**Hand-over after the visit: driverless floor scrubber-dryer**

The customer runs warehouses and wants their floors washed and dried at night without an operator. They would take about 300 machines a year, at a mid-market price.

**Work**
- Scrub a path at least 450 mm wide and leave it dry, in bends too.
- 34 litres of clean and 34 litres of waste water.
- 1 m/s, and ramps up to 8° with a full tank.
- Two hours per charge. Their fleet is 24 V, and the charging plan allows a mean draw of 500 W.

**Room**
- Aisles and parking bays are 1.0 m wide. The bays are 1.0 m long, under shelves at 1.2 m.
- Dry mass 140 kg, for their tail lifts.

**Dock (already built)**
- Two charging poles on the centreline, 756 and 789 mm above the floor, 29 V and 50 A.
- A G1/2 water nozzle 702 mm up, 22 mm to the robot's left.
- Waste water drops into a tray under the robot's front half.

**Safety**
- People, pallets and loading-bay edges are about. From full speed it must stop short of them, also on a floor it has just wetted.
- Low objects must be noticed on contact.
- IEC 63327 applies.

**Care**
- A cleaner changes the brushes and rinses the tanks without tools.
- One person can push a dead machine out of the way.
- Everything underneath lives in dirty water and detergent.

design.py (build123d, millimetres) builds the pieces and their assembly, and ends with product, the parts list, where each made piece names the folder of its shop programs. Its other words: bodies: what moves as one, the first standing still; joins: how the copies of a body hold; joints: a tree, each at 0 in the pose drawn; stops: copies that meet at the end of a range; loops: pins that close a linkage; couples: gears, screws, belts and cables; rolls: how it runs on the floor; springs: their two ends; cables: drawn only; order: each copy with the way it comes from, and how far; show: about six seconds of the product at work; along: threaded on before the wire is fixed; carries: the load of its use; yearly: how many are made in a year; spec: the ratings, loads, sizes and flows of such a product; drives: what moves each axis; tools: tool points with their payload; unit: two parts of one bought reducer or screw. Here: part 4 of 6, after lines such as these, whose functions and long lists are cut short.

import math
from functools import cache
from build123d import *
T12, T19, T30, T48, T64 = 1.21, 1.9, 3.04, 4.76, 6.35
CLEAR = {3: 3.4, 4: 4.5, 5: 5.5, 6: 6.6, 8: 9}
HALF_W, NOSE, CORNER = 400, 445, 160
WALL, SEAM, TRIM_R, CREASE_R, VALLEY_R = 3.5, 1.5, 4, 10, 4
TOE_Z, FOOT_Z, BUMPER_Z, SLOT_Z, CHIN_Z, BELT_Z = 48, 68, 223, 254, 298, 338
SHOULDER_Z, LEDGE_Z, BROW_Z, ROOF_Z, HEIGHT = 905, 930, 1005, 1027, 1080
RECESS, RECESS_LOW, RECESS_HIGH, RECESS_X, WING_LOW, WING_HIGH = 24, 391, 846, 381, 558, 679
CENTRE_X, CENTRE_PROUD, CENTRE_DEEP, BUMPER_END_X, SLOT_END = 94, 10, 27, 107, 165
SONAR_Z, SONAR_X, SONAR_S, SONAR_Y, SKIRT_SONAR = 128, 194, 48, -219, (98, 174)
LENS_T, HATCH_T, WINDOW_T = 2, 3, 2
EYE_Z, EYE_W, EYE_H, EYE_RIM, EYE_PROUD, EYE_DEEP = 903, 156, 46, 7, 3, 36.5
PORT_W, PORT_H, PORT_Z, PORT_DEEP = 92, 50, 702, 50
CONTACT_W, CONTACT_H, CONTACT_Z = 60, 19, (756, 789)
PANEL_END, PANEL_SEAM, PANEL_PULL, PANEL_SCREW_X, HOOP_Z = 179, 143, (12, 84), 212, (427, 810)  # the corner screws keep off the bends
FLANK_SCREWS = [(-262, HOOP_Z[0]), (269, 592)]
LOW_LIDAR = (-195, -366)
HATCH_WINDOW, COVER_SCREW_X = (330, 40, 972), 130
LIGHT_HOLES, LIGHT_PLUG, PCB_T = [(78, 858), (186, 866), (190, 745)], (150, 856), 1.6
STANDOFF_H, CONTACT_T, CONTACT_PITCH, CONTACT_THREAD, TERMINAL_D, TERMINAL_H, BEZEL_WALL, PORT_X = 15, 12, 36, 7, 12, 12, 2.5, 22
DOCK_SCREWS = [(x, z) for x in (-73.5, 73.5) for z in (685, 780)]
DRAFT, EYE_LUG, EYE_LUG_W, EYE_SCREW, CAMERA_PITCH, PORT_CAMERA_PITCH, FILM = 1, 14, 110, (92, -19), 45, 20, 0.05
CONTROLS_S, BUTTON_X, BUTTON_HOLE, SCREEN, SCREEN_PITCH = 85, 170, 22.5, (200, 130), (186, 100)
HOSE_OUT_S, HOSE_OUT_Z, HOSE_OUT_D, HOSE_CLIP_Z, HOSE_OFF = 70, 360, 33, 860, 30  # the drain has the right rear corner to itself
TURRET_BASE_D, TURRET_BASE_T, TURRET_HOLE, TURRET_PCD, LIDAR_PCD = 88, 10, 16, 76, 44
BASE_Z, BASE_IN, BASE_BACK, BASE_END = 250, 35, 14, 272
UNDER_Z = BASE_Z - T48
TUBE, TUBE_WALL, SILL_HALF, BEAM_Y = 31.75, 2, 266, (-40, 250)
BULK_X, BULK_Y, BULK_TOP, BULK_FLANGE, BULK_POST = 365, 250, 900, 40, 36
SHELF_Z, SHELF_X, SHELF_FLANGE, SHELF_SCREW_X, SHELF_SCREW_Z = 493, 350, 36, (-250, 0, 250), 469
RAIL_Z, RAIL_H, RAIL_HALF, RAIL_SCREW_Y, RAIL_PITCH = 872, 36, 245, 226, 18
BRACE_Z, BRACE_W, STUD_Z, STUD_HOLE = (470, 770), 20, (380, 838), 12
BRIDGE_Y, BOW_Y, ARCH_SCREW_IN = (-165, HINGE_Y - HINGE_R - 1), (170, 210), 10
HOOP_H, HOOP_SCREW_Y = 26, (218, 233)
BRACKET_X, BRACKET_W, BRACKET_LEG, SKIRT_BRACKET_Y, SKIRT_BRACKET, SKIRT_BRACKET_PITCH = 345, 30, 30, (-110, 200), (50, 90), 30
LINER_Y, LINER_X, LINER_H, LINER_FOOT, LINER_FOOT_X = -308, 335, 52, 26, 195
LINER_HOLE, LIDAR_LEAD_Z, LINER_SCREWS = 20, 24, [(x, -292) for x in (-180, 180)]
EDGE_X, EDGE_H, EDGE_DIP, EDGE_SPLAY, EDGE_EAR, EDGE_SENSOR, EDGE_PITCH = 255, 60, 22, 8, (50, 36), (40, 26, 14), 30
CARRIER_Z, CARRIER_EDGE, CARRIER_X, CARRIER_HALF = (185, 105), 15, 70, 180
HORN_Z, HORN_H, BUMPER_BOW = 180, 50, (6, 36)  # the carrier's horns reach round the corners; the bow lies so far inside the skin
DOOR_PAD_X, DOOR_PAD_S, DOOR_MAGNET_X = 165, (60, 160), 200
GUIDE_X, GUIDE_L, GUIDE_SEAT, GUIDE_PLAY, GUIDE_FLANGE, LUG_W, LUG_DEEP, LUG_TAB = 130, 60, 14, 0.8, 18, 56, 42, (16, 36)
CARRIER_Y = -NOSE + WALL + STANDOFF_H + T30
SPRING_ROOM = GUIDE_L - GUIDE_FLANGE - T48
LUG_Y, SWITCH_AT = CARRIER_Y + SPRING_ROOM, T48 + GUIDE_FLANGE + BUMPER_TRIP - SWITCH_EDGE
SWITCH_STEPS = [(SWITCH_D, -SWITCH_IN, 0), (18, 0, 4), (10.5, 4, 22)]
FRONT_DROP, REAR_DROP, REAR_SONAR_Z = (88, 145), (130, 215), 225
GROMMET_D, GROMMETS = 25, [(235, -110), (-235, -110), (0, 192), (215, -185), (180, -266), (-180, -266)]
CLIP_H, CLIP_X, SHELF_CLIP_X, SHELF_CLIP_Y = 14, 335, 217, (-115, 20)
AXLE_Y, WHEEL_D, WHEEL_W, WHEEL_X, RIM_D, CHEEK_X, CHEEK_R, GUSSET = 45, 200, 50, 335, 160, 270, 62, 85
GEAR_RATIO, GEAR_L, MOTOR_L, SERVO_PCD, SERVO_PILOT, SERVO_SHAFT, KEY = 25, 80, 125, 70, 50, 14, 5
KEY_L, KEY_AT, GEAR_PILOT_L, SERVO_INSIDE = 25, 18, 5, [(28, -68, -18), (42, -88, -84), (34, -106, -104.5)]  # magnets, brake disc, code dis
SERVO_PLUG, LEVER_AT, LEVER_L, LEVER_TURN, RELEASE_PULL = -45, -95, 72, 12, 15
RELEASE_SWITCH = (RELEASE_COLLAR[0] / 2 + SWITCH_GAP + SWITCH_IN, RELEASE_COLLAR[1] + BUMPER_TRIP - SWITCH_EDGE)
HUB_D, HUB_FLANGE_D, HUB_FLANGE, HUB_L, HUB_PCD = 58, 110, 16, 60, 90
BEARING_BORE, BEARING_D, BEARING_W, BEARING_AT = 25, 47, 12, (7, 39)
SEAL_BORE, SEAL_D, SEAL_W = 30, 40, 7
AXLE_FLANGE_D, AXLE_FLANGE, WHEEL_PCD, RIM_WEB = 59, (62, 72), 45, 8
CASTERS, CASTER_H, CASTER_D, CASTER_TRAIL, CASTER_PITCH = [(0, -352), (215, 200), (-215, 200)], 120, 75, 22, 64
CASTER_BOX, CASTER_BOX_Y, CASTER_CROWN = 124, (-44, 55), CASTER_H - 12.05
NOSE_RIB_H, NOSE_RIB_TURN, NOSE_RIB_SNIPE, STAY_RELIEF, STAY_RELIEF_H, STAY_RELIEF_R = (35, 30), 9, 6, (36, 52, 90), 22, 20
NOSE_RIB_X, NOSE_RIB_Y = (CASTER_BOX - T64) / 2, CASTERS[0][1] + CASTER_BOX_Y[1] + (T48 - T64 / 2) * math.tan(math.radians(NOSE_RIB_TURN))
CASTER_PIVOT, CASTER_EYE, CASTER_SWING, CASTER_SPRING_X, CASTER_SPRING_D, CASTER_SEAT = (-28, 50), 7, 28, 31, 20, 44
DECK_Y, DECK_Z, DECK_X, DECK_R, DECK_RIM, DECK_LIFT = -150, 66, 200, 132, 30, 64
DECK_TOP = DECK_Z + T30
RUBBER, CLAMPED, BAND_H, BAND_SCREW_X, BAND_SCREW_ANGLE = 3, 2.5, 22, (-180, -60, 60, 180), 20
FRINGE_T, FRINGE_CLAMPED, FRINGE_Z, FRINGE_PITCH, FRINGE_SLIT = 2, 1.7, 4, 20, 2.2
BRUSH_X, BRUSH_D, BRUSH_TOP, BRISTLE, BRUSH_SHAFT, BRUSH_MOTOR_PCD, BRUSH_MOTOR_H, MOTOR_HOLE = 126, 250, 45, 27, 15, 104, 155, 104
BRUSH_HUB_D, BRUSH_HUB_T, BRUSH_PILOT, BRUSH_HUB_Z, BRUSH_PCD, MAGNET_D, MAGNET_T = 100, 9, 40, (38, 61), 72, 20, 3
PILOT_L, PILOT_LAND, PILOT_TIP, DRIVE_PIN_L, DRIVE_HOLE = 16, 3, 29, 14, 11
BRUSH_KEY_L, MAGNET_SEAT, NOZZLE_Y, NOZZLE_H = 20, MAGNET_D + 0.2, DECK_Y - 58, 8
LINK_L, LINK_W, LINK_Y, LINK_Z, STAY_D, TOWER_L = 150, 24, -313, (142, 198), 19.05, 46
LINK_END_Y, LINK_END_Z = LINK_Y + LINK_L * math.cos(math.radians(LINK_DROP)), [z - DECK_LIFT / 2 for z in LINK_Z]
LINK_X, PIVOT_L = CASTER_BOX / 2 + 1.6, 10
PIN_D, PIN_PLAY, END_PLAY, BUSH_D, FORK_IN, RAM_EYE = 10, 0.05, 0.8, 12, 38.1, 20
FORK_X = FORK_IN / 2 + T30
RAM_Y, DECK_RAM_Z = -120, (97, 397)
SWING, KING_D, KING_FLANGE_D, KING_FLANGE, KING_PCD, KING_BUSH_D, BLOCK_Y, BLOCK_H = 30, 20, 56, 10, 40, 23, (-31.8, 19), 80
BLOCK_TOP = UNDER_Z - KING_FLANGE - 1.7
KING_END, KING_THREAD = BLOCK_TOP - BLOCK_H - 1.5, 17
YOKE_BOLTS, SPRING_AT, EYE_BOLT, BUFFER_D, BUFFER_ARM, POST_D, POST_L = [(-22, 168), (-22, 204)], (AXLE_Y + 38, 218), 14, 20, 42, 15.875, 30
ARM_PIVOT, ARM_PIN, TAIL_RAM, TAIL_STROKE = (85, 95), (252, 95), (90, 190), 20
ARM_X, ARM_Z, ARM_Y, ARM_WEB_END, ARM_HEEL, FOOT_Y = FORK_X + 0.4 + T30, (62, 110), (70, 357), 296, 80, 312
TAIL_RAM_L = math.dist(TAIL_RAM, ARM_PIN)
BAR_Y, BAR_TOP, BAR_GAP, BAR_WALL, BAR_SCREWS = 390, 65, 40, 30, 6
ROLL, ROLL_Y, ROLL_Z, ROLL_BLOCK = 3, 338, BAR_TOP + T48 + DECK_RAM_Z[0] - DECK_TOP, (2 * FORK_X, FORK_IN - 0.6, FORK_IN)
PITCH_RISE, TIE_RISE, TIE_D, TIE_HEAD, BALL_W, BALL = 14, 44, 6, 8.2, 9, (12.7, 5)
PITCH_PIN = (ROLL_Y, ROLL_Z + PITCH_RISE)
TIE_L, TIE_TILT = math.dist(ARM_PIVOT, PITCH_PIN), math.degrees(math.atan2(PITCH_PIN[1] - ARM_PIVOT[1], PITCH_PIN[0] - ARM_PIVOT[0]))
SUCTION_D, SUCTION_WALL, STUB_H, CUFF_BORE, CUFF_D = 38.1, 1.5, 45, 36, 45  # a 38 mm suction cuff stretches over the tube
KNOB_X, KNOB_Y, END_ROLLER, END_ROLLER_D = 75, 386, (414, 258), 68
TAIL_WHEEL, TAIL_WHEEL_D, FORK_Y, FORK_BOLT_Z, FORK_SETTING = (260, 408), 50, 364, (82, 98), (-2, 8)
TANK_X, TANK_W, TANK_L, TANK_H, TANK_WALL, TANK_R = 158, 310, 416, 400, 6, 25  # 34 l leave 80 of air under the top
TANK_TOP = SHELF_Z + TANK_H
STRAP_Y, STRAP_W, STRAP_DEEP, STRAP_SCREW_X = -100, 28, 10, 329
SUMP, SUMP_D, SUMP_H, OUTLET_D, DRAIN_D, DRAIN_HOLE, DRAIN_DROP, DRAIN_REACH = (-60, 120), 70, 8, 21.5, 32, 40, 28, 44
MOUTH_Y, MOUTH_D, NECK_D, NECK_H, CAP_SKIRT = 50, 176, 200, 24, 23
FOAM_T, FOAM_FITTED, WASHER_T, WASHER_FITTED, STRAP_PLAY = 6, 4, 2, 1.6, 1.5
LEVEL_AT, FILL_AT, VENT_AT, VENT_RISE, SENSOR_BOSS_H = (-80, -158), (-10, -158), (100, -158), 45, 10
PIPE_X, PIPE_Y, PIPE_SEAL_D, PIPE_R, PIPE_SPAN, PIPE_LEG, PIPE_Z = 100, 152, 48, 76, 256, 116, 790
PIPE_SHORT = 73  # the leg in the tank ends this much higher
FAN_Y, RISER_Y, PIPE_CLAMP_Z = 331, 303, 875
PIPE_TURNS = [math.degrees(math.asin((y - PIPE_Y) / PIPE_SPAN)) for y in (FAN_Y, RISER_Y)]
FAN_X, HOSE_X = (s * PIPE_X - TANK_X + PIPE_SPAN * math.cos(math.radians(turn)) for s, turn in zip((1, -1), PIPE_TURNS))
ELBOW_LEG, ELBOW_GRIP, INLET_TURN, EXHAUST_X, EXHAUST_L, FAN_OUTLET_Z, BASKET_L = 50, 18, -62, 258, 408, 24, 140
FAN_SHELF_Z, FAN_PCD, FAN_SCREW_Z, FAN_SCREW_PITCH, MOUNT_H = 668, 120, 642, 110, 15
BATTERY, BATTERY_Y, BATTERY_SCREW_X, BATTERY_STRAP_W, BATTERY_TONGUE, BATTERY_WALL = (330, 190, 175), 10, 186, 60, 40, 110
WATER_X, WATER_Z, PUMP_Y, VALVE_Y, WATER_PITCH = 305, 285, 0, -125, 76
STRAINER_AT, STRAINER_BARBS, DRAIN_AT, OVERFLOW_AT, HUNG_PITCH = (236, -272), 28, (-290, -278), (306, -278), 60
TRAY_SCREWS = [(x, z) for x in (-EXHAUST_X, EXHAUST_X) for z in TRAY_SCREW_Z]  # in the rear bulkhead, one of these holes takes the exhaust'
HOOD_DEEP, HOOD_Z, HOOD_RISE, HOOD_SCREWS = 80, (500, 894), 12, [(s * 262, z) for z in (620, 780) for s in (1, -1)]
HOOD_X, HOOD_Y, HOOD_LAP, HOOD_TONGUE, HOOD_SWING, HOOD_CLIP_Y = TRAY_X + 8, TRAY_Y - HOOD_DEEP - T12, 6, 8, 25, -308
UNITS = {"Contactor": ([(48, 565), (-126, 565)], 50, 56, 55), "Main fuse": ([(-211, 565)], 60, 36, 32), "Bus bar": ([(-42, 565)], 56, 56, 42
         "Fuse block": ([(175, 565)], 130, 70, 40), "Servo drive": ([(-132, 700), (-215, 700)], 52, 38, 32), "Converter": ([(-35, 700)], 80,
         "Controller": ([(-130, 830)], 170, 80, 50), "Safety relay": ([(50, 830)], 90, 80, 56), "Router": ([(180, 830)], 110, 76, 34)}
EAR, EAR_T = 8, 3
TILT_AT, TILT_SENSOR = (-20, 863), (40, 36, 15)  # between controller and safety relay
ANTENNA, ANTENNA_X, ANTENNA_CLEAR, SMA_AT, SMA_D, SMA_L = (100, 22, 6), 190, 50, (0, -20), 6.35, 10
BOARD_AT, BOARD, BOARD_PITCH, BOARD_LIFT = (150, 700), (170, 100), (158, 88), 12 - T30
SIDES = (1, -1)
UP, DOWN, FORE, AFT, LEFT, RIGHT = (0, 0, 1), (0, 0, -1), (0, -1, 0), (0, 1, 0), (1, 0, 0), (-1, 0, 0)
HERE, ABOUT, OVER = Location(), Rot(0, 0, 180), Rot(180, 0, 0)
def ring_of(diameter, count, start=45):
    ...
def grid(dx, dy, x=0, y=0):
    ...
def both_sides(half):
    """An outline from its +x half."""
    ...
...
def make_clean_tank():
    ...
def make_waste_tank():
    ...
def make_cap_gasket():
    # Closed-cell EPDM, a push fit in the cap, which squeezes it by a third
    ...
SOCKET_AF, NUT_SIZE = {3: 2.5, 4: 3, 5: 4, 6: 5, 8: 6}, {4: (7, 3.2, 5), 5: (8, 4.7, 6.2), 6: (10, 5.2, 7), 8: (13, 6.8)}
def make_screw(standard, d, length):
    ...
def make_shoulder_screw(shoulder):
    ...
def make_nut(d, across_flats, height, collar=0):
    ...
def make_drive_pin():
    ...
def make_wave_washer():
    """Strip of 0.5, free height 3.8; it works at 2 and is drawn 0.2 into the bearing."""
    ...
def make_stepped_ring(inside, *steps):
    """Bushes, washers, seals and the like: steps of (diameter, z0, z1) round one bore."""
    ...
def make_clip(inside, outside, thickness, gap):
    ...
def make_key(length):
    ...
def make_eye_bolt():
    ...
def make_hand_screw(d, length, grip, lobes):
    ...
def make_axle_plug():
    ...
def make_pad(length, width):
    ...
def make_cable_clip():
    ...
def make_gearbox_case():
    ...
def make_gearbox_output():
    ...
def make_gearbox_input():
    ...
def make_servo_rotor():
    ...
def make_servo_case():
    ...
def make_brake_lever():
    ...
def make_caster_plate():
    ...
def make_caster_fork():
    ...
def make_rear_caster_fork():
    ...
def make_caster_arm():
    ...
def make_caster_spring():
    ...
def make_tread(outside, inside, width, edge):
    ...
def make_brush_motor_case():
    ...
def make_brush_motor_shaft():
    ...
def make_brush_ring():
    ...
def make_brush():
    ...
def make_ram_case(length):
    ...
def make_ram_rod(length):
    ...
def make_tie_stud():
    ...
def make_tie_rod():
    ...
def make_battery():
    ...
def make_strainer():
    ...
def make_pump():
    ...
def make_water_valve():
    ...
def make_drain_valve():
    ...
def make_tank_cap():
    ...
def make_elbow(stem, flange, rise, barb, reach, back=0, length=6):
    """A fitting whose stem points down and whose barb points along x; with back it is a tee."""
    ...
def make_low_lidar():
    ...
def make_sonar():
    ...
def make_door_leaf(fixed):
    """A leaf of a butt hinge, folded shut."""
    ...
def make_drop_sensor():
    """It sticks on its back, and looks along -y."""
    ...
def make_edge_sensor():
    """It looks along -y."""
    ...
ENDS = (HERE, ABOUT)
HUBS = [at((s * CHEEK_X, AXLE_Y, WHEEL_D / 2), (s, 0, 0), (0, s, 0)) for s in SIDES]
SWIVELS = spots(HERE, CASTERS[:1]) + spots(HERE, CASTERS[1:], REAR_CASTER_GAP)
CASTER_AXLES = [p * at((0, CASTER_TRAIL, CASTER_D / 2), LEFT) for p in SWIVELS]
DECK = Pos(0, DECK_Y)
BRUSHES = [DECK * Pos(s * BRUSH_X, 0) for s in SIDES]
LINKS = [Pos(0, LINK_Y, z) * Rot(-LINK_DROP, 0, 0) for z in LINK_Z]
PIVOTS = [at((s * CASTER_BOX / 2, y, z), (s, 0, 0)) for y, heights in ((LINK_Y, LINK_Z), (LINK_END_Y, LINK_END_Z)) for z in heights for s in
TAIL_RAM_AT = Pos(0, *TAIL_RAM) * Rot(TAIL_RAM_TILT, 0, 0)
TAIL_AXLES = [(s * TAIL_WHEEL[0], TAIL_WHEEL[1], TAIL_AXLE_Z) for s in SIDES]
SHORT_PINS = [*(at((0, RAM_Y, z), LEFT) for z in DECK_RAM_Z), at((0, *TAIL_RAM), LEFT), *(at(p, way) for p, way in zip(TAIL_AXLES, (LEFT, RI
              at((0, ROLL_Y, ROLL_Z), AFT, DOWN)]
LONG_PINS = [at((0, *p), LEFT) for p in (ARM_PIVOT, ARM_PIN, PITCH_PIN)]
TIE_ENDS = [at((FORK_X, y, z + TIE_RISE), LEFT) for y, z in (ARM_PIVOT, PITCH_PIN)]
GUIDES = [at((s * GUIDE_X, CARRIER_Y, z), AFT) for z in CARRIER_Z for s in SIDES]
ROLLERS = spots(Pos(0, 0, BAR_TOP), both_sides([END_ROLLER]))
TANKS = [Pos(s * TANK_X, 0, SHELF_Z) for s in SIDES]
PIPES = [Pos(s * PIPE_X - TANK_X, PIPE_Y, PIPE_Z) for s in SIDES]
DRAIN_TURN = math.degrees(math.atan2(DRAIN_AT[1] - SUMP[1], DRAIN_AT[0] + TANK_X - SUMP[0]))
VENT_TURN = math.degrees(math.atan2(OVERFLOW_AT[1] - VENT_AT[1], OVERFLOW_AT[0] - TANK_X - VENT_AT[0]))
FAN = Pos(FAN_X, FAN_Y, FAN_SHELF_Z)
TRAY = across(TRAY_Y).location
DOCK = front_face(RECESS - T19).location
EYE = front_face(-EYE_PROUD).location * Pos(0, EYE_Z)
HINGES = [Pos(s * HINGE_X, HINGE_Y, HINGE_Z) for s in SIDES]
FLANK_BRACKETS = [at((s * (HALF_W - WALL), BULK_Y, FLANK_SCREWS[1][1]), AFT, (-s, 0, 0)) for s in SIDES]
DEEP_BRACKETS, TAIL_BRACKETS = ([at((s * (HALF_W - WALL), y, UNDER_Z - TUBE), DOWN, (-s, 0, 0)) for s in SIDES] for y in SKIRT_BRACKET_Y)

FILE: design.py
STUDS = [at((s * BULK_X, e * RAIL_SCREW_Y, z), (s, 0, 0)) for s in SIDES for e in SIDES for z in STUD_Z]
STUD_L = HALF_W - WALL - BULK_X
GUSSETS = [at((s * CHEEK_X, AXLE_Y, UNDER_Z), (0, -s, 0), (-s, 0, 0)) for s in SIDES]
ANCHORS = [at((s * x, *SPRING_AT), (s * way, 0, 0), AFT) for x, way in ((FORK_X, 1), (CHEEK_X, -1)) for s in SIDES]
FORKS = [Pos(s * TAIL_WHEEL[0], 0) for s in SIDES]
NOZZLES = spots(HERE, both_sides([(BRUSH_X, NOZZLE_Y)]), DECK_TOP)
KNOBS = spots(HERE, both_sides([(KNOB_X, KNOB_Y)]), BAR_TOP)

OUTLET = at((EXHAUST_X, RISER_Y, FAN_SHELF_Z + MOUNT_H + FAN_OUTLET_Z), DOWN, RIGHT)
INLET = PIPES[1] * Pos(0, 0, PIPE_SHORT + ELBOW_GRIP - ELBOW_LEG) * Rot(0, 0, INLET_TURN)
MUFFLER = OUTLET * Pos(0, 0, ELBOW_LEG - ELBOW_GRIP + EXHAUST_L) * Rot(0, 0, 90)
CHARGE_SPOT, ISOLATOR_SPOT, RELEASE_SPOT, SOUNDER_SPOT = (ABOUT * p for p in SERVICE_SPOTS)
TERMINALS = [p * OVER for p in spots(DOCK, [(0, z) for z in CONTACT_Z], CONTACT_BACK)]
LIGHT_SPOTS = [p for s in SIDES for p in spots(corner_face(s), [(s * u, z) for u, z in LIGHT_HOLES])]
SONARS = [*bumper_sonars(1), *bumper_sonars(-1), *(side_face(s).location * Pos(s * SKIRT_SONAR[0], SKIRT_SONAR[1]) for s in SIDES), *(ABOUT * p for p in REAR_SONARS)]
EDGE_SENSORS = [Pos(0, 0, BASE_Z) * seat for seat in EDGE_SEATS]
BATTERY_BAY = Pos(0, BATTERY_Y, BASE_Z)


def lifted(places, lift, turn=HERE):
    return [p * Pos(0, 0, lift) * turn for p in places]


def at_both_ends(places):
    return [end * p for end in ENDS for p in places]


def at_tail(places):
    return [ABOUT * p for p in places]


def patterns(frames, points, lift):
    return [p for frame in frames for p in spots(frame, points, lift)]


PLACES = {
    "Base plate": [Pos(0, 0, BASE_Z)],
    "Sill": [Pos(s * BRACKET_X, 0, UNDER_Z - TUBE / 2) * Rot(0, 0, 90) for s in SIDES],
    "Cross beam": [Pos(0, y, UNDER_Z - TUBE / 2) for y in BEAM_Y],
    "Wheel cheek": [HUBS[0], HUBS[0] * Pos(0, 0, -2 * CHEEK_X - T64)],
    "Gusset": GUSSETS,
    "Cheek rib": GUSSETS,
    "Nose rib": [Pos(s * NOSE_RIB_X, NOSE_RIB_Y, UNDER_Z) * Rot(0, 0, s * NOSE_RIB_TURN) for s in SIDES],
    "Stop post": lifted(BUFFERS, 0, OVER),
    "Caster bracket": lifted(SWIVELS[:1], CASTER_H),
    "Rear caster bracket": lifted(SWIVELS[1:], CASTER_H),
    "Ram tower": [Pos(0, RAM_Y, BASE_Z)],
    "Bumper lug": spots(HERE, both_sides([(GUIDE_X, LUG_Y)])),
    "Grommet": spots(HERE, GROMMETS, BASE_Z),
    "Caster plate": SWIVELS[:1],
    "Caster fork": SWIVELS[:1],
    "Caster wheel": CASTER_AXLES[:1],
    **{f"Rear caster {part}": SWIVELS[1:] for part in ("plate", "fork", "arm")},
    "Rear caster spring": patterns(SWIVELS[1:], both_sides([(CASTER_SPRING_X, 0)]), CASTER_SEAT),
    "Rear caster wheel": CASTER_AXLES[1:],
    "Bumper carrier": [HERE],
    "Bumper bow": [HERE],
    "Bumper centre": [HERE],
    "Left bumper corner": [corner_face(1).location],
    "Right bumper corner": [corner_face(-1).location],
    "Corner ledge": [Pos(0, 0, SLOT_Z + HATCH_T / 2) * turn for turn in (HERE, Rot(0, 180, 0))],
    "Long standoff": lifted(CARRIER_SPOTS, STANDOFF_H + CENTRE_PROUD, OVER),
    "Horn leaf": DOOR_HINGES,
    "Door leaf": DOOR_HINGES,
    "Door pad": lifted([p for s in SIDES for p in spots(front_face(), [(s * DOOR_PAD_X, CARRIER_Z[1])]) + spots(corner_face(s), [(s * u, HORN_Z) for u in DOOR_PAD_S])], -WALL, OVER),
    "Door magnet": lifted(spots(front_face(), both_sides([(DOOR_MAGNET_X, HORN_Z)])), -WALL, OVER),
    "Sonar": lifted(SONARS, FILM),
    "Sonar bezel": lifted(SONARS, FILM),
    "Drop sensor": [at((s * FRONT_DROP[0], CARRIER_Y, FRONT_DROP[1]), AFT, RIGHT) for s in SIDES] + [at((s * REAR_DROP[0], NOSE - WALL, REAR_DROP[1]), FORE, LEFT) for s in SIDES],
    "Guide bush": lifted(GUIDES, SPRING_ROOM + T48, OVER),
    "Guide screw": lifted(GUIDES, GUIDE_L),
    "Stop sleeve": GUIDES,
    "Bumper spring": GUIDES,
    "Bumper switch": [at((s * (GUIDE_X + LUG_W / 2), LUG_Y + SWITCH_AT, z), (s, 0, 0)) for z in CARRIER_Z for s in SIDES],
    "Hub housing": HUBS,
    "Shaft seal": lifted(HUBS, HUB_L - SEAL_W),
    "Bearing outer ring": [h * Pos(0, 0, z) for h in HUBS for z in BEARING_AT],
    "Bearing inner ring": [h * Pos(0, 0, z) for h in HUBS for z in BEARING_AT],
    "Bearing spacer": lifted(HUBS, BEARING_AT[0] + BEARING_W),
    "Inner spacer": lifted(HUBS, BEARING_AT[0] + BEARING_W),
    "Wave washer": lifted(HUBS, GEAR_PILOT_L),
    "Axle": HUBS,
    "Circlip": lifted(HUBS, BEARING_AT[0] - 1.25),
    "Gearbox case": HUBS,
    "Gearbox output": HUBS,
    "Gearbox input": lifted(HUBS, -GEAR_L),
    "Key": [h * Pos(SERVO_SHAFT / 2 - 3, 0, KEY_AT + z) for z in (0, -GEAR_L) for h in HUBS],
    "Brush key": [b * Pos(BRUSH_SHAFT / 2 - 3, 0, sum(BRUSH_HUB_Z) / 2) for b in BRUSHES],
    "Servo case": lifted(HUBS, -GEAR_L),
    "Servo rotor": lifted(HUBS, -GEAR_L),
    "Brake lever": [hub * Pos(0, 0, LEVER_AT - GEAR_L) * turn for hub, turn in zip(HUBS, (HERE, Rot(0, 180, 0)))],
    "Cable adjuster": spots(HERE, ADJUSTERS, BASE_Z),
    "Wheel rim": HUBS,
    "Tyre": lifted(HUBS, sum(TYRE_AT) / 2),
    "Axle plug": lifted(HUBS, AXLE_FLANGE[1] + 4),
    "Deck plate": [DECK * Pos(0, 0, DECK_Z)],
    "Deck rim": [DECK * end for end in ENDS],
    "Splash skirt": [DECK * end for end in ENDS],
    "Skirt band": [DECK * end for end in ENDS],
    "Deck tower": [Pos(0, LINK_END_Y, DECK_TOP)],
    "Ram clevis": [Pos(0, RAM_Y, DECK_TOP), Pos(0, ROLL_Y, BAR_TOP + T48) * Rot(0, 0, 90)],
    "Nozzle tee": NOZZLES[:1],
    "Nozzle elbow": NOZZLES[1:],
    "Nozzle nut": lifted(NOZZLES, -T30, OVER),
    "Brush motor case": lifted(BRUSHES, DECK_TOP),
    "Brush motor shaft": BRUSHES,
    "Brush hub": BRUSHES,
    "Drive pin": patterns(BRUSHES, ring_of(BRUSH_PCD, 3, 0), BRUSH_TOP + BRUSH_HUB_T - DRIVE_PIN_L),
    "Magnet": patterns(BRUSHES, ring_of(BRUSH_PCD, 3, 60), BRUSH_TOP),
    "Hub washer": lifted(BRUSHES, BRUSH_HUB_Z[0], OVER),
    "Brush": BRUSHES,
    "Brush ring": BRUSHES,
    "Deck link": [link * Pos(s * (LINK_X + T64 / 2), 0) for link in LINKS for s in SIDES],
    "Link stay": [link * at((-LINK_X, 0.4 * LINK_L, 0), LEFT) for link in LINKS],
    "Link bush": lifted(PIVOTS, LINK_X - CASTER_BOX / 2),
    "Pivot screw": lifted(PIVOTS + ROLLERS, PIVOT_L),
    "Pivot nut": lifted(PIVOTS + ROLLERS, -T48, OVER),
    "Deck ram case": [Pos(0, RAM_Y, DECK_RAM_Z[1])],
    "Deck ram rod": [Pos(0, RAM_Y, DECK_RAM_Z[0])],
    "Short pin": lifted(SHORT_PINS, FORK_X),
    "Long pin": lifted(LONG_PINS, ARM_X),
    "E-clip": lifted(SHORT_PINS, -FORK_X - END_PLAY - 1.025) + lifted(LONG_PINS, -ARM_X - END_PLAY - 1.025),
    **{name: lifted([pin * turn for pin in pins for turn in (HERE, OVER)], RAM_EYE / 2 + 0.1) for name, pins in (("Eye spacer", SHORT_PINS[:3]), ("Arm spacer", LONG_PINS[1:2]))},
    "King pin": [KING * Pos(0, 0, UNDER_Z)],
    "Swing block": [KING * Pos(0, 0, BLOCK_TOP)],
    "King bush": [KING * Pos(0, 0, BLOCK_TOP) * OVER, KING * Pos(0, 0, BLOCK_TOP - BLOCK_H)],
    "King washer": [KING * Pos(0, 0, KING_END) * OVER],
    "Yoke plate": [KING * Pos(s * (FORK_IN + T30) / 2, 0) for s in SIDES],
    "Yoke nut": [KING * at((-FORK_X, y, z), RIGHT) for y, z in YOKE_BOLTS],
    "Swing buffer": lifted(BUFFERS, -POST_L),
    "Eye bolt": ANCHORS,
    "Anchor nut": lifted(ANCHORS[:2], -T30, OVER),
    "Centring spring": [at((s * (FORK_X + EYE_BOLT), *SPRING_AT), (s, 0, 0)) for s in SIDES],
    "Trailing arm": [HERE],
    "Roll block": [Pos(0, ROLL_Y, ROLL_Z)],
    "Pitch horn": [Pos(FORK_X - T64 / 2, PITCH_PIN[0], PITCH_PIN[1] + TIE_RISE)],
    "Tie rod": [Pos(FORK_X + BALL_W / 2, ARM_PIVOT[0], ARM_PIVOT[1] + TIE_RISE) * Rot(TIE_TILT - 90, 0, 0)],
    "Tie rod ball": lifted(TIE_ENDS, BALL_W / 2),
    "Tie stud": lifted(TIE_ENDS[:1], -T30),
    "Tie nut": lifted(TIE_ENDS[:1], BALL_W),
    "Arm foot": [HERE],
    "Tail ram case": [TAIL_RAM_AT],
    "Tail ram rod": [TAIL_RAM_AT * Pos(0, 0, -TAIL_RAM_L)],
    **{name: [HERE] for name in ("Squeegee top", "Front wall", "Rear wall", "Front blade", "Rear blade", "Front band", "Rear band")},
    "Suction stub": [Pos(0, BAR_Y, BAR_TOP)],
    "Wheel post": FORKS,
    "Wheel fork": FORKS,
    "Tail wheel": [at(p, LEFT) for p in TAIL_AXLES],
    "End roller": ROLLERS,
    "Hand knob": lifted(KNOBS, T48),
    "Battery tray": [BATTERY_BAY],
    "Battery": lifted([BATTERY_BAY], T19),
    "Battery strap": lifted([BATTERY_BAY], T19),
    "Battery pad": lifted([BATTERY_BAY], T19 + BATTERY_STRAP_Z),
    "Strainer": [Pos(*STRAINER_AT, UNDER_Z)],
    "Pump": [Pos(WATER_X, PUMP_Y, BASE_Z)],
    "Water valve": [Pos(WATER_X, VALVE_Y, BASE_Z)],
    "Drain valve": [Pos(*DRAIN_AT, UNDER_Z)],
    "Overflow spout": [Pos(*OVERFLOW_AT, BASE_Z)],
    "Spout nut": [Pos(*OVERFLOW_AT, UNDER_Z) * OVER],
    "Slot liner": [Pos(0, 0, BASE_Z)],
    "Liner grommet": spots(across(LINER_Y), [(LOW_LIDAR[0], BASE_Z + LIDAR_LEAD_Z)]),
    "Low lidar": [Pos(*LOW_LIDAR, BASE_Z)],
    "Edge sensor": EDGE_SENSORS,
    "Bulkhead": list(ENDS),
    "Tank shelf": [Pos(0, 0, SHELF_Z)],
    "Cable clip": lifted(spots(HERE, [(SHELF_CLIP_X, y) for y in SHELF_CLIP_Y]), SHELF_Z - T30, OVER)
                  + spots(HERE, [(s * TANK_X + LEVEL_AT[0], -RAIL_SCREW_Y) for s in SIDES], BULK_TOP) + at_both_ends(spots(HERE, both_sides([(CLIP_X, -RAIL_SCREW_Y)]), BULK_TOP))
                  + [at((math.copysign(HOOD_X, x), HOOD_CLIP_Y, z), (x, 0, 0), AFT) for x, z in HOOD_SCREWS],
    "Clean tank": TANKS[:1],
    "Waste tank": TANKS[1:],
    "Tank vent": [TANKS[0] * Pos(*VENT_AT, TANK_H) * Rot(0, 0, VENT_TURN)],
    "Cap gasket": patterns(TANKS, [(0, MOUTH_Y)], TANK_H + NECK_H + FOAM_FITTED - FOAM_T),
    "Tank cap": patterns(TANKS, [(0, MOUTH_Y)], TANK_H + NECK_H + FOAM_FITTED),
    "Sensor boss": patterns(TANKS, [LEVEL_AT], TANK_H),
    "Sensor washer": patterns(TANKS, [LEVEL_AT], TANK_H + SENSOR_BOSS_H),
    "Level sensor": patterns(TANKS, [LEVEL_AT], TANK_H + SENSOR_BOSS_H + WASHER_FITTED),
    "Tank elbow": [TANKS[0] * Pos(*SUMP, -SUMP_H) * OVER, TANKS[0] * Pos(*FILL_AT, TANK_H) * Rot(0, 0, -90)],
    "Drain elbow": [TANKS[1] * Pos(*SUMP, -SUMP_H) * Rot(0, 0, DRAIN_TURN) * OVER],
    "Tank strap": [Pos(0, STRAP_Y, SHELF_Z)],
    "Tank pad": [Pos(0, STRAP_Y, TANK_TOP - STRAP_DEEP + FOAM_FITTED)],
    "Pipe seal": lifted(PIPES, TANK_TOP - PIPE_Z),
    "Suction pipe": [pipe * Rot(0, 0, turn) for pipe, turn in zip(PIPES, PIPE_TURNS)],
    "Pipe clamp": [at((x, BULK_Y, z), AFT, LEFT) for x, z in PIPE_CLAMPS],
    "Rubber elbow": [INLET, OUTLET],
    "Float cage": lifted(PIPES[:1], PIPE_SHORT),
    "Debris basket": [INLET * at((ELBOW_LEG, 0, 0), LEFT, FORE)],
    "Hose cuff": [Pos(0, BAR_Y, BAR_TOP + STUB_H), Pos(HOSE_X, RISER_Y, PIPE_Z) * OVER],
    "Fan bracket": [FAN],
    "Fan mount": lifted(spots(FAN, ring_of(FAN_PCD, 3, 90)), MOUNT_H, OVER),
    "Suction fan": lifted([FAN], MOUNT_H),
    "Exhaust pipe": lifted([OUTLET], ELBOW_LEG - ELBOW_GRIP),
    "Muffler": [MUFFLER],
    "Fan sleeve": [Pos(FAN_X, FAN_Y, PIPE_Z)],
    "Hose clip": [MUFFLER * Pos(0, 0, -7), *(Pos(FAN_X, FAN_Y, PIPE_Z + z) for z in (-43, 11)), Pos(HOSE_X, RISER_Y, PIPE_Z + 16),
                  OUTLET * at((ELBOW_LEG - 8, 0, 0), LEFT, AFT), OUTLET * at((0, 0, ELBOW_LEG - 8), UP, AFT)],
    "Side brace": list(ENDS),
    "Top rail": [Pos(s * (BULK_X + T48 / 2), 0) for s in SIDES],
    "Sensor bridge": [HERE],
    "Lid bow": [HERE],
    "Bow rib": [Pos(0, sum(BOW_Y) / 2)],
    "Cover hoop": at_both_ends([Pos(0, 0, z) for z in HOOP_Z]),
    "Electronics tray": [HERE],
    **{name: spots(TRAY, places) for name, (places, *_) in UNITS.items()},
    "Cleaning board": spots(TRAY, [BOARD_AT], BOARD_LIFT),
    "Tilt sensor": spots(TRAY, [TILT_AT]),
    "Hood pillar": spots(TRAY, HOOD_SCREWS),
    "Tray hood": [HERE],
    "Hood door": [HERE],
    **{name: [HERE] for name in ("Left skirt", "Right skirt", "Left side panel", "Right side panel", "Top cover", "Lid", "Lid strip", "Front cover", "Front panel")},
    "Cover bracket": FLANK_BRACKETS + TAIL_BRACKETS,
    "Skirt bracket": DEEP_BRACKETS,
    "Stud socket": STUDS,
    "Panel stud": lifted(STUDS, STUD_L, OVER),
    "Panel spacer": [at((s * (BULK_X + T30), *FLANK_SCREWS[0]), (s, 0, 0)) for s in SIDES],
    "Antenna": [Pos(ANTENNA_X, BRIDGE_Y[0] - ANTENNA_CLEAR - ANTENNA[1] / 2, ROOF_Z - WALL) * OVER],
    "Turret base": [TURRET],
    "Top lidar": lifted([TURRET], TURRET_BASE_T),
    "Fixed leaf": HINGES,
    "Lid leaf": HINGES,
    "Cover standoff": lifted(LIGHT_SPOTS + HATCH_SPOTS + at_both_ends(WING_SPOTS), -WALL, OVER),
    "Left light board": [corner_face(1, WALL + STANDOFF_H + PCB_T).location],
    "Right light board": [corner_face(-1, WALL + STANDOFF_H + PCB_T).location],
    "Light lens": [corner_face(1).location, corner_face(-1, -LENS_T).location * Rot(0, 180, 0)],
    "Camera bezel": [EYE],
    "Camera window": lifted([EYE], -BEZEL_WALL - WINDOW_T),
    "Camera standoff": lifted(spots(EYE, both_sides([EYE_SCREW])), -EYE_PROUD - WALL, OVER),
    "Camera plate": lifted([EYE], -EYE_DEEP),
    "Depth camera": lifted([EYE], -EYE_DEEP),
    "Hatch": [slope_face().location],
    "Dock bezel": [DOCK],
    "Charging contact": spots(DOCK, [(0, z) for z in CONTACT_Z], CONTACT_BACK),
    "Terminal pillar": TERMINALS,
    "Bezel insert": lifted(spots(DOCK, DOCK_SCREWS), 0, OVER),
    "Port camera": spots(DOCK, [(-PORT_X, PORT_Z)], PORT_BACK),
    "Fill coupler": spots(DOCK, [(PORT_X, PORT_Z)], PORT_BACK),
    "Fill nut": lifted(spots(DOCK, [(PORT_X, PORT_Z)]), PORT_BACK - BEZEL_WALL, OVER),
    "Fill elbow": lifted(spots(DOCK, [(PORT_X, PORT_Z)]), PORT_BACK - 12, OVER),
    "Rear cover": [ABOUT],
    "Rear panel": [ABOUT],
    "Panel tip": at_both_ends([corner_face(s, RECESS).location * Pos(0, sum(PANEL_Z) / 2) * turn for s, turn in zip(SIDES, ENDS)]),
    "Screen": at_tail(spots(slope_face(), [(0, CONTROLS_S)])),
    "Stop button": at_tail(BUTTON_SPOTS[:1]),
    "Key switch": at_tail(BUTTON_SPOTS[1:]),
    "Charging socket": [CHARGE_SPOT],
    "Isolator": [ISOLATOR_SPOT],
    "Release body": [RELEASE_SPOT],
    "Release handle": [RELEASE_SPOT],
    "Release bracket": [RELEASE_SPOT],
    "Release switch": [RELEASE_SPOT * at((0, *RELEASE_SWITCH), AFT)],
    "Sounder": [SOUNDER_SPOT],
    "Button nut": [*lifted([*at_tail(BUTTON_SPOTS), CHARGE_SPOT, SOUNDER_SPOT], -WALL, OVER), *lifted([RELEASE_SPOT], -WALL - T30, OVER), ISOLATOR_SPOT],
    "Drain outlet": [ABOUT * HOSE_OUT * Rot(0, 0, 90)],
    "Outlet nut": lifted([ABOUT * HOSE_OUT], -WALL, OVER),
    "Drain clip": [ABOUT * HOSE_CLIP],
    "Drain plug": [ABOUT * HOSE_CLIP * at((0, 10, HOSE_OFF), AFT)],
}

# Every screw of the base, the wheel drives, the deck, the squeegee and the fan that has no lock nut is fitted with thread locker.
CAP, BUTTON, SUNK = "ISO4762", "ISO7380", "ISO10642"
SCREWS = {
    "Caster screw": (CAP, 8, 16, patterns(SWIVELS, grid(CASTER_PITCH, CASTER_PITCH), CASTER_H - 4), OVER),
    "Bumper screw": (BUTTON, 4, 10, lifted(CARRIER_SPOTS, -T30), OVER),
    "Door screw": (BUTTON, 4, 8, lifted(HORN_SPOTS, T30), HERE),
    "Hub screw": (CAP, 6, 16, patterns(HUBS, ring_of(HUB_PCD, 4, 0), HUB_FLANGE), HERE),
    "Gearbox screw": (CAP, 5, 25, patterns(HUBS, ring_of(SERVO_PCD, 4), HUB_FLANGE), HERE),
    "Servo screw": (CAP, 4, 16, patterns(HUBS, ring_of(SERVO_PCD, 4), -GEAR_L - 8), OVER),
    "Wheel screw": (CAP, 6, 16, patterns(HUBS, ring_of(WHEEL_PCD, 5, 0), AXLE_FLANGE[1] + RIM_WEB), HERE),
    "Brush motor screw": (BUTTON, 6, 12, patterns(BRUSHES, ring_of(BRUSH_MOTOR_PCD, 4), DECK_Z), OVER),
    "Brush hub screw": (CAP, 6, 16, lifted(BRUSHES, BRUSH_HUB_Z[0] - 2), OVER),
    "Skirt screw": (BUTTON, 4, 8, [DECK * p for p in at_both_ends(deck_spots(DECK_R + FRINGE_CLAMPED + T12))], HERE),
    "Blade screw": (BUTTON, 4, 8, [p for face in (-1, 1) for p in bar_spots(face, T48 + CLAMPED + T12)], HERE),
    "King flange screw": (SUNK, 5, 12, spots(KING, ring_of(KING_PCD, 4), BASE_Z), HERE),
    "King screw": (CAP, 8, 16, lifted([KING], KING_END - 3), OVER),
    "Yoke bolt": (CAP, 6, 55, [KING * at((FORK_X, y, z), LEFT) for y, z in YOKE_BOLTS], HERE),
    "Fork screw": (CAP, 6, 20, [fork * at((0, FORK_Y - T64, z), FORE) for fork in FORKS for z in FORK_BOLT_Z], HERE),
    "Tie screw": (CAP, TIE_D, 16, lifted(TIE_ENDS[1:], BALL_W), HERE),
    "Battery screw": (CAP, 6, 16, spots(BATTERY_BAY, BATTERY_SCREWS[:2], 2 * T19) + spots(BATTERY_BAY, BATTERY_SCREWS[2:], T19), HERE),
    "Water screw": (CAP, 4, 8, spots(HERE, WATER_SCREWS, BASE_Z + 4), HERE),
    "Hanger screw": (CAP, 5, 12, spots(HERE, HUNG_SCREWS, BASE_Z), HERE),
    "Liner screw": (BUTTON, 4, 6, spots(HERE, LINER_SCREWS, BASE_Z + T19), HERE),
    "Low lidar screw": (CAP, 3, 10, spots(HERE, LOW_LIDAR_SCREWS, BASE_Z + 6), HERE),
    "Edge screw": (CAP, 4, 20, patterns(EDGE_SENSORS, EDGE_HOLES, EDGE_SENSOR[2]), HERE),
    "Bulkhead screw": (CAP, 8, 16, at_both_ends(spots(HERE, BULK_BOLTS, BASE_Z + T30)), HERE),
    "Shelf screw": (BUTTON, 5, 10, at_both_ends(spots(across(-BULK_Y), SHELF_SCREWS)), HERE),
    "Strap screw": (CAP, 5, 8, spots(HERE, both_sides([(STRAP_SCREW_X, STRAP_Y)]), SHELF_Z + T19), HERE),
    "Mount screw": (BUTTON, 5, 8, spots(FAN, ring_of(FAN_PCD, 3, 90), -T30), OVER),
    "Fan screw": (CAP, 6, 12, [at((x, BULK_Y + T30, z), AFT) for x, z in FAN_SCREWS], HERE),
    "Rail screw": (CAP, 5, 10, [at((s * (BULK_X + T48), y, z), (s, 0, 0)) for s in SIDES for y, z in RAIL_SCREWS], HERE),
    "Brace screw": (BUTTON, 6, 12, at_both_ends(spots(Plane.YZ, BRACE_ENDS, BULK_X + T48)), HERE),
    "Arch screw": (CAP, 4, 8, [at((s * (BULK_X + T48 + T30), y, z), (s, 0, 0)) for s in SIDES for y, z in ARCH_SCREWS], HERE),

    "Hoop screw": (CAP, 5, 10, at_both_ends([at((s * (BULK_X + T30), -y, z), (s, 0, 0)) for s in SIDES for y in HOOP_SCREW_Y for z in HOOP_Z]), HERE),
    "Tray screw": (CAP, 6, 12, spots(TRAY, TRAY_SCREWS), HERE),
    "Unit screw": (CAP, 4, 10, spots(TRAY, UNIT_SCREWS, EAR_T), HERE),
    "Board screw": (CAP, 3, 6, spots(TRAY, grid(*BOARD_PITCH, *BOARD_AT), BOARD_LIFT + PCB_T), HERE),
    "Hood screw": (BUTTON, 4, 8, spots(TRAY, HOOD_SCREWS[:2], HOOD_DEEP + 2 * T12) + spots(TRAY, HOOD_SCREWS[2:], HOOD_DEEP + T12), HERE),
    "Bracket screw": (CAP, 5, 10, patterns(FLANK_BRACKETS, [(BRACKET_REACH, 0)], T30), HERE),
    "Sill screw": (CAP, 5, 16, patterns(DEEP_BRACKETS, SKIRT_BRACKET_HOLES, T48) + patterns(TAIL_BRACKETS, [(BRACKET_REACH, 0)], T30), HERE),
    "Long flank screw": (BUTTON, 4, 40, [at((s * HALF_W, *FLANK_SCREWS[0]), (s, 0, 0)) for s in SIDES], HERE),
    "Flank screw": (BUTTON, 4, 10, [at((s * HALF_W, *FLANK_SCREWS[1]), (s, 0, 0)) for s in SIDES], HERE),
    "Top lidar screw": (SUNK, 4, 16, spots(TURRET, ring_of(LIDAR_PCD, 3, 30)), OVER),
    "Turret screw": (BUTTON, 4, 20, spots(TURRET, ring_of(TURRET_PCD, 3, 90), TURRET_BASE_T), HERE),
    "Hinge screw": (SUNK, 4, 12, ROOF_SPOTS + LID_SPOTS, HERE),
    "Light screw": (CAP, 4, 8, lifted(LIGHT_SPOTS, -WALL - STANDOFF_H - PCB_T), OVER),
    "Camera screw": (CAP, 3, 8, spots(EYE, both_sides([(CAMERA_PITCH / 2, 0)]), -EYE_DEEP - HATCH_T) + spots(DOCK, PORT_CAMERA_HOLES, PORT_BACK - BEZEL_WALL), OVER),
    "Camera plate screw": (CAP, 4, 10, spots(EYE, both_sides([EYE_SCREW]), -EYE_DEEP - HATCH_T), OVER),
    "Contact screw": (CAP, 5, 8, lifted(TERMINALS, TERMINAL_H) + lifted(spots(DOCK, CONTACT_HOLES), CONTACT_BACK - BEZEL_WALL, OVER), HERE),
    "Bezel screw": (CAP, 3, 6, spots(DOCK, DOCK_SCREWS, -T19), OVER),
    "Screen screw": (BUTTON, 4, 10, lifted(at_tail(SCREEN_SPOTS), -WALL), OVER),
    "Cover screw": (SUNK, 4, 10, at_both_ends(COVER_SPOTS), HERE),
    "Panel screw": (BUTTON, 4, 12, lifted(at_both_ends(PANEL_SPOTS), T19) + lifted(HATCH_SPOTS, HATCH_T), HERE),
}
PLACES |= {name: lifted(places, 0, turn) for name, (*_, places, turn) in SCREWS.items()}


def behind(screw, grip, end=0):
    """Places for the nuts of a screw's copies; end picks those in front (-1) or at the rear (1)."""
    return lifted([p for p in PLACES[screw] if p.position.Y * end >= 0], -grip, OVER)


# The nuts that stay on a piece, by the copy that carries them
BULKHEADS, CASTER_BRACKETS = {"Bulkhead-1": -1, "Bulkhead-2": 1}, ("Caster bracket", "Rear caster bracket")
HOOP_NUTS = lifted(spots(front_face(RECESS + WALL), both_sides([(PANEL_SCREW_X, 0), (COVER_SCREW_X, 0)])), -T30, OVER)
CAPTIVE = {
    "Clinch nut M4": {**{f"Cover hoop-{k}": [hoop * p for p in HOOP_NUTS] + behind("Long flank screw", HALF_W - BULK_X) * (k == 1) for k, hoop in enumerate(PLACES["Cover hoop"], 1)},
                      **{f"Cover bracket-{k}": [p] for k, p in enumerate(behind("Flank screw", WALL + T30), 1)},
                      "Electronics tray-1": behind("Unit screw", EAR_T + T30) + behind("Hood pillar", T30),
                      "Slot liner-1": behind("Edge screw", EDGE_SENSOR[2] + T19),
                      "Sensor bridge-1": behind("Turret screw", TURRET_BASE_T + WALL + T30)},
    "Clinch nut M5": {**{copy: behind("Hoop screw", 2 * T30, end) + behind("Rail screw", T48 + T30, end) + behind("Bracket screw", 2 * T30, end) for copy, end in BULKHEADS.items()},
                      "Tank shelf-1": behind("Shelf screw", 2 * T30) + behind("Strap screw", T19 + T30)},
    "Clinch nut M6": {**{copy: behind("Tray screw", 2 * T30, end) + behind("Fan screw", 2 * T30, end) + behind("Brace screw", T48 + T30, end) + behind("Pipe clamp", T30, end)
                         for copy, end in BULKHEADS.items()},
                      "Base plate-1": lifted(spots(BATTERY_BAY, BATTERY_SCREWS), -T48, OVER)},
    "Board pillar": {"Electronics tray-1": spots(TRAY, grid(*BOARD_PITCH, *BOARD_AT), -T30)},
    "Rivet nut": {f"Sill-{k}": lifted(spots(sill, [(y, 0) for y in SILL_NUT_Y]), -TUBE / 2, OVER) for k, sill in enumerate(PLACES["Sill"], 1)},
    "Weld nut": {**{f"{name}-{k}": spots(p, grid(CASTER_PITCH, CASTER_PITCH), T48) for name in CASTER_BRACKETS for k, p in enumerate(PLACES[name], 1)},
                 "Base plate-1": behind("Bulkhead screw", T30 + T48)},
    "Guide nut": {"Bumper carrier-1": lifted(GUIDES, -T30, OVER)},
    "Knob nut": {"Squeegee top-1": lifted(KNOBS, -T48, OVER)},
}
PLACES |= {name: [p for places in hosts.values() for p in places] for name, hosts in CAPTIVE.items()}
PLACES["Fork nut"] = behind("Fork screw", T64 + T30)


def placed(name, piece=None):
    return [place * (piece or make_screw(*SCREWS[name][:3])) for place in PLACES[name]]


if __name__ == "__main__":
    assembly = Compound(children=[
        *placed("Base plate", make_base_plate()),  # Base plate
        *placed("Sill", make_sill()),  # Sill
        *placed("Cross beam", make_cross_beam()),  # Cross beam
        *placed("Wheel cheek", make_wheel_cheek()),  # Wheel cheek
        *placed("Gusset", make_gusset()),  # Gusset
        *placed("Cheek rib", make_cheek_rib()),  # Cheek rib
        *placed("Nose rib", make_nose_rib()),  # Nose rib
        *placed("Stop post", make_stop_post()),  # Stop post
        *placed("Caster bracket", make_caster_bracket()),  # Caster bracket
        *placed("Rear caster bracket", make_rear_caster_bracket()),  # Rear caster bracket
        *placed("Ram tower", make_ram_tower()),  # Ram tower
        *placed("Bumper lug", make_bumper_lug()),  # Bumper lug
        *placed("Grommet", make_stepped_ring(GROMMET_D - 7, (GROMMET_D, -T48, 0), (GROMMET_D + 5, 0, 2), (GROMMET_D + 2, -T48 - 2, -T48))),  # Grommet
        *placed("Caster plate", make_caster_plate()),  # Caster plate
        *placed("Caster fork", make_caster_fork()),  # Caster fork
        *placed("Caster wheel", make_tread(CASTER_D, 10.1, 31, 4)),  # Caster wheel
        *placed("Rear caster plate", make_caster_plate()),  # Rear caster plate
        *placed("Rear caster fork", make_rear_caster_fork()),  # Rear caster fork
        *placed("Rear caster arm", make_caster_arm()),  # Rear caster arm
        *placed("Rear caster spring", make_caster_spring()),  # Rear caster spring
        *placed("Rear caster wheel", make_tread(CASTER_D, 10.1, 31, 4)),  # Rear caster wheel
        *placed("Bumper carrier", make_bumper_carrier()),  # Bumper carrier
        *placed("Bumper bow", make_bumper_bow()),  # Bumper bow
        *placed("Bumper centre", make_bumper_centre()),  # Bumper centre
        *placed("Left bumper corner", make_left_bumper_corner()),  # Left bumper corner
        *placed("Right bumper corner", make_right_bumper_corner()),  # Right bumper corner
        *placed("Corner ledge", make_corner_ledge()),  # Corner ledge
        *placed("Long standoff", make_stepped_ring(4, (18, 0, 1.2), (8, 0, STANDOFF_H + CENTRE_PROUD))),  # Long standoff
        *placed("Horn leaf", make_door_leaf(True)),  # Horn leaf
        *placed("Door leaf", make_door_leaf(False)),  # Door leaf
        *placed("Door pad", make_stepped_ring(0, (20, 0, STANDOFF_H))),  # Door pad
        *placed("Door magnet", make_stepped_ring(0, (25, 0, STANDOFF_H))),  # Door magnet
        *placed("Drop sensor", make_drop_sensor()),  # Drop sensor
        *placed("Sonar", make_sonar()),  # Sonar
        *placed("Sonar bezel", make_sonar_bezel()),  # Sonar bezel
        *placed("Guide bush", make_guide_bush()),  # Guide bush
        *placed("Guide screw", make_shoulder_screw(GUIDE_L)),  # Guide screw
        *placed("Stop sleeve", make_stop_sleeve()),  # Stop sleeve
        *placed("Bumper spring", make_bumper_spring()),  # Bumper spring
        *placed("Bumper switch", make_stepped_ring(0, *SWITCH_STEPS)),  # Bumper switch
        *placed("Hub housing", make_hub_housing()),  # Hub housing
        *placed("Shaft seal", make_stepped_ring(SEAL_BORE, (SEAL_D, 0, SEAL_W))),  # Shaft seal
        *placed("Bearing outer ring", make_stepped_ring(32.1, (BEARING_D, 0, BEARING_W))),  # Bearing outer ring
        *placed("Bearing inner ring", make_stepped_ring(BEARING_BORE, (32, 0, BEARING_W))),  # Bearing inner ring
        *placed("Bearing spacer", make_bearing_spacer()),  # Bearing spacer
        *placed("Inner spacer", make_inner_spacer()),  # Inner spacer
        *placed("Wave washer", make_wave_washer()),  # Wave washer
        *placed("Axle", make_axle()),  # Axle
        *placed("Circlip", make_clip(23.9, 30, 1.2, 3)),  # Circlip
        *placed("Gearbox case", make_gearbox_case()),  # Gearbox case
        *placed("Gearbox output", make_gearbox_output()),  # Gearbox output
        *placed("Gearbox input", make_gearbox_input()),  # Gearbox input
        *placed("Key", make_key(KEY_L)),  # Key
        *placed("Brush key", make_key(BRUSH_KEY_L)),  # Brush key
        *placed("Servo case", make_servo_case()),  # Servo case
        *placed("Servo rotor", make_servo_rotor()),  # Servo rotor
        *placed("Brake lever", make_brake_lever()),  # Brake lever
        *placed("Cable adjuster", make_stepped_ring(4.5, (8, -16, 0), (12, 0, 14))),  # Cable adjuster
        *placed("Wheel rim", make_wheel_rim()),  # Wheel rim
        *placed("Tyre", make_tread(WHEEL_D, RIM_D + 2 * FILM, WHEEL_W, 6)),  # Tyre
        *placed("Axle plug", make_axle_plug()),  # Axle plug
        *placed("Deck plate", make_deck_plate()),  # Deck plate
        *placed("Deck rim", make_deck_rim()),  # Deck rim
        *placed("Splash skirt", make_splash_skirt()),  # Splash skirt
        *placed("Skirt band", make_skirt_band()),  # Skirt band
        *placed("Deck tower", make_deck_tower()),  # Deck tower
        *placed("Ram clevis", make_ram_clevis()),  # Ram clevis
        *placed("Nozzle tee", make_elbow(8, 14, NOZZLE_H, 8, 22, 22, 11)),  # Nozzle tee
        *placed("Nozzle elbow", make_elbow(8, 14, NOZZLE_H, 8, 22, 0, 11)),  # Nozzle elbow
        *placed("Nozzle nut", make_nut(8, 13, 6.5)),  # Nozzle nut
        *placed("Brush motor case", make_brush_motor_case()),  # Brush motor case
        *placed("Brush motor shaft", make_brush_motor_shaft()),  # Brush motor shaft
        *placed("Brush hub", make_brush_hub()),  # Brush hub
        *placed("Drive pin", make_drive_pin()),  # Drive pin
        *placed("Magnet", make_stepped_ring(0, (MAGNET_D, 0, MAGNET_T))),  # Magnet
        *placed("Hub washer", make_stepped_ring(CLEAR[6], (22, 0, 2))),  # Hub washer
        *placed("Brush", make_brush()),  # Brush
        *placed("Brush ring", make_brush_ring()),  # Brush ring
        *placed("Deck link", make_deck_link()),  # Deck link
        *placed("Link stay", make_link_stay()),  # Link stay
        *placed("Link bush", make_stepped_ring(PIN_D + 0.02, (18, -1, 0), (BUSH_D, 0, 6))),  # Link bush
        *placed("Pivot screw", make_shoulder_screw(PIVOT_L)),  # Pivot screw
        *placed("Pivot nut", make_nut(8, *NUT_SIZE[8])),  # Pivot nut
        *placed("Deck ram case", make_ram_case(200)),  # Deck ram case
        *placed("Deck ram rod", make_ram_rod(180)),  # Deck ram rod
        *placed("Short pin", make_short_pin()),  # Short pin
        *placed("Long pin", make_long_pin()),  # Long pin
        *placed("E-clip", make_clip(8, 16, 1, 6.8)),  # E-clip
        *placed("Eye spacer", make_eye_spacer()),  # Eye spacer
        *placed("Arm spacer", make_arm_spacer()),  # Arm spacer
        *placed("King pin", make_king_pin()),  # King pin
        *placed("Swing block", make_swing_block()),  # Swing block
        *placed("King bush", make_stepped_ring(KING_D + 0.03, (30, -1.5, 0), (KING_BUSH_D, 0, 15))),  # King bush
        *placed("King washer", make_stepped_ring(CLEAR[8], (28, 0, 3))),  # King washer
        *placed("Yoke plate", make_yoke_plate()),  # Yoke plate
        *placed("Yoke nut", make_nut(6, *NUT_SIZE[6])),  # Yoke nut
        *placed("Swing buffer", make_stepped_ring(POST_D - 0.8, (BUFFER_D, 0, 20))),  # Swing buffer
        *placed("Eye bolt", make_eye_bolt()),  # Eye bolt
        *placed("Anchor nut", make_nut(5, *NUT_SIZE[5])),  # Anchor nut
        *placed("Centring spring", make_centring_spring()),  # Centring spring
        *placed("Trailing arm", make_trailing_arm()),  # Trailing arm
        *placed("Roll block", make_roll_block()),  # Roll block
        *placed("Pitch horn", make_pitch_horn()),  # Pitch horn
        *placed("Tie rod", make_tie_rod()),  # Tie rod
        *placed("Tie rod ball", make_stepped_ring(TIE_D + 0.05, (10, -BALL_W / 2, BALL_W / 2), (BALL[0], -BALL[1] / 2, BALL[1] / 2))),  # Tie rod ball
        *placed("Tie stud", make_tie_stud()),  # Tie stud
        *placed("Tie nut", make_nut(TIE_D, *NUT_SIZE[TIE_D])),  # Tie nut
        *placed("Arm foot", make_arm_foot()),  # Arm foot
        *placed("Tail ram case", make_ram_case(150)),  # Tail ram case
        *placed("Tail ram rod", make_ram_rod(120)),  # Tail ram rod
        *placed("Squeegee top", make_squeegee_top()),  # Squeegee top
        *placed("Front wall", make_front_wall()),  # Front wall
        *placed("Rear wall", make_rear_wall()),  # Rear wall
        *placed("Front blade", make_front_blade()),  # Front blade
        *placed("Rear blade", make_rear_blade()),  # Rear blade
        *placed("Front band", make_front_band()),  # Front band
        *placed("Rear band", make_rear_band()),  # Rear band
        *placed("Suction stub", make_suction_stub()),  # Suction stub
        *placed("Wheel post", make_wheel_post()),  # Wheel post
        *placed("Wheel fork", make_wheel_fork()),  # Wheel fork
        *placed("Tail wheel", make_tail_wheel()),  # Tail wheel
        *placed("End roller", make_end_roller()),  # End roller
        *placed("Hand knob", make_hand_screw(8, 16, 40, 6)),  # Hand knob
        *placed("Battery tray", make_battery_tray()),  # Battery tray
        *placed("Battery", make_battery()),  # Battery
        *placed("Battery strap", make_battery_strap()),  # Battery strap
        *placed("Battery pad", make_pad(300, 50)),  # Battery pad
        *placed("Strainer", make_strainer()),  # Strainer
        *placed("Pump", make_pump()),  # Pump
        *placed("Water valve", make_water_valve()),  # Water valve
        *placed("Drain valve", make_drain_valve()),  # Drain valve
        *placed("Overflow spout", make_stepped_ring(15, (21, -22, 0), (30, 0, 5), (20, 5, 30))),  # Overflow spout
        *placed("Spout nut", make_nut(21, 27, 6)),  # Spout nut
        *placed("Slot liner", make_slot_liner()),  # Slot liner
        *placed("Liner grommet", make_stepped_ring(LINER_HOLE - 5, (LINER_HOLE, -T19, 0), (LINER_HOLE + 4, 0, 2), (LINER_HOLE + 2, -T19 - 2, -T19))),  # Liner grommet
        *placed("Low lidar", make_low_lidar()),  # Low lidar
        *placed("Edge sensor", make_edge_sensor()),  # Edge sensor
        *placed("Bulkhead", make_bulkhead()),  # Bulkhead
        *placed("Tank shelf", make_tank_shelf()),  # Tank shelf
        *placed("Cable clip", make_cable_clip()),  # Cable clip
        *placed("Clean tank", make_clean_tank()),  # Clean tank
        *placed("Waste tank", make_waste_tank()),  # Waste tank
        *placed("Tank vent", make_elbow(OUTLET_D - 0.2, 38, VENT_RISE, 20, 40)),  # Tank vent
        *placed("Cap gasket", make_cap_gasket()),  # Cap gasket
        *placed("Tank cap", make_tank_cap()),  # Tank cap
        *placed("Sensor boss", make_stepped_ring(21, (38, 0, 3), (32, 0, SENSOR_BOSS_H))),  # Sensor boss
        *placed("Sensor washer", make_stepped_ring(21, (30, 0, WASHER_T))),  # Sensor washer
        *placed("Level sensor", make_stepped_ring(0, (21, -16, 0), (32, 0, 16))),  # Level sensor
        *placed("Tank elbow", make_elbow(OUTLET_D - 0.2, 38, 22, 10, 34)),  # Tank elbow
        *placed("Drain elbow", make_elbow(DRAIN_HOLE - 0.2, 58, DRAIN_DROP, DRAIN_D, DRAIN_REACH, DRAIN_REACH)),  # Drain elbow
        *placed("Tank strap", make_tank_strap()),  # Tank strap
        *placed("Tank pad", make_pad(540, 25)),  # Tank pad
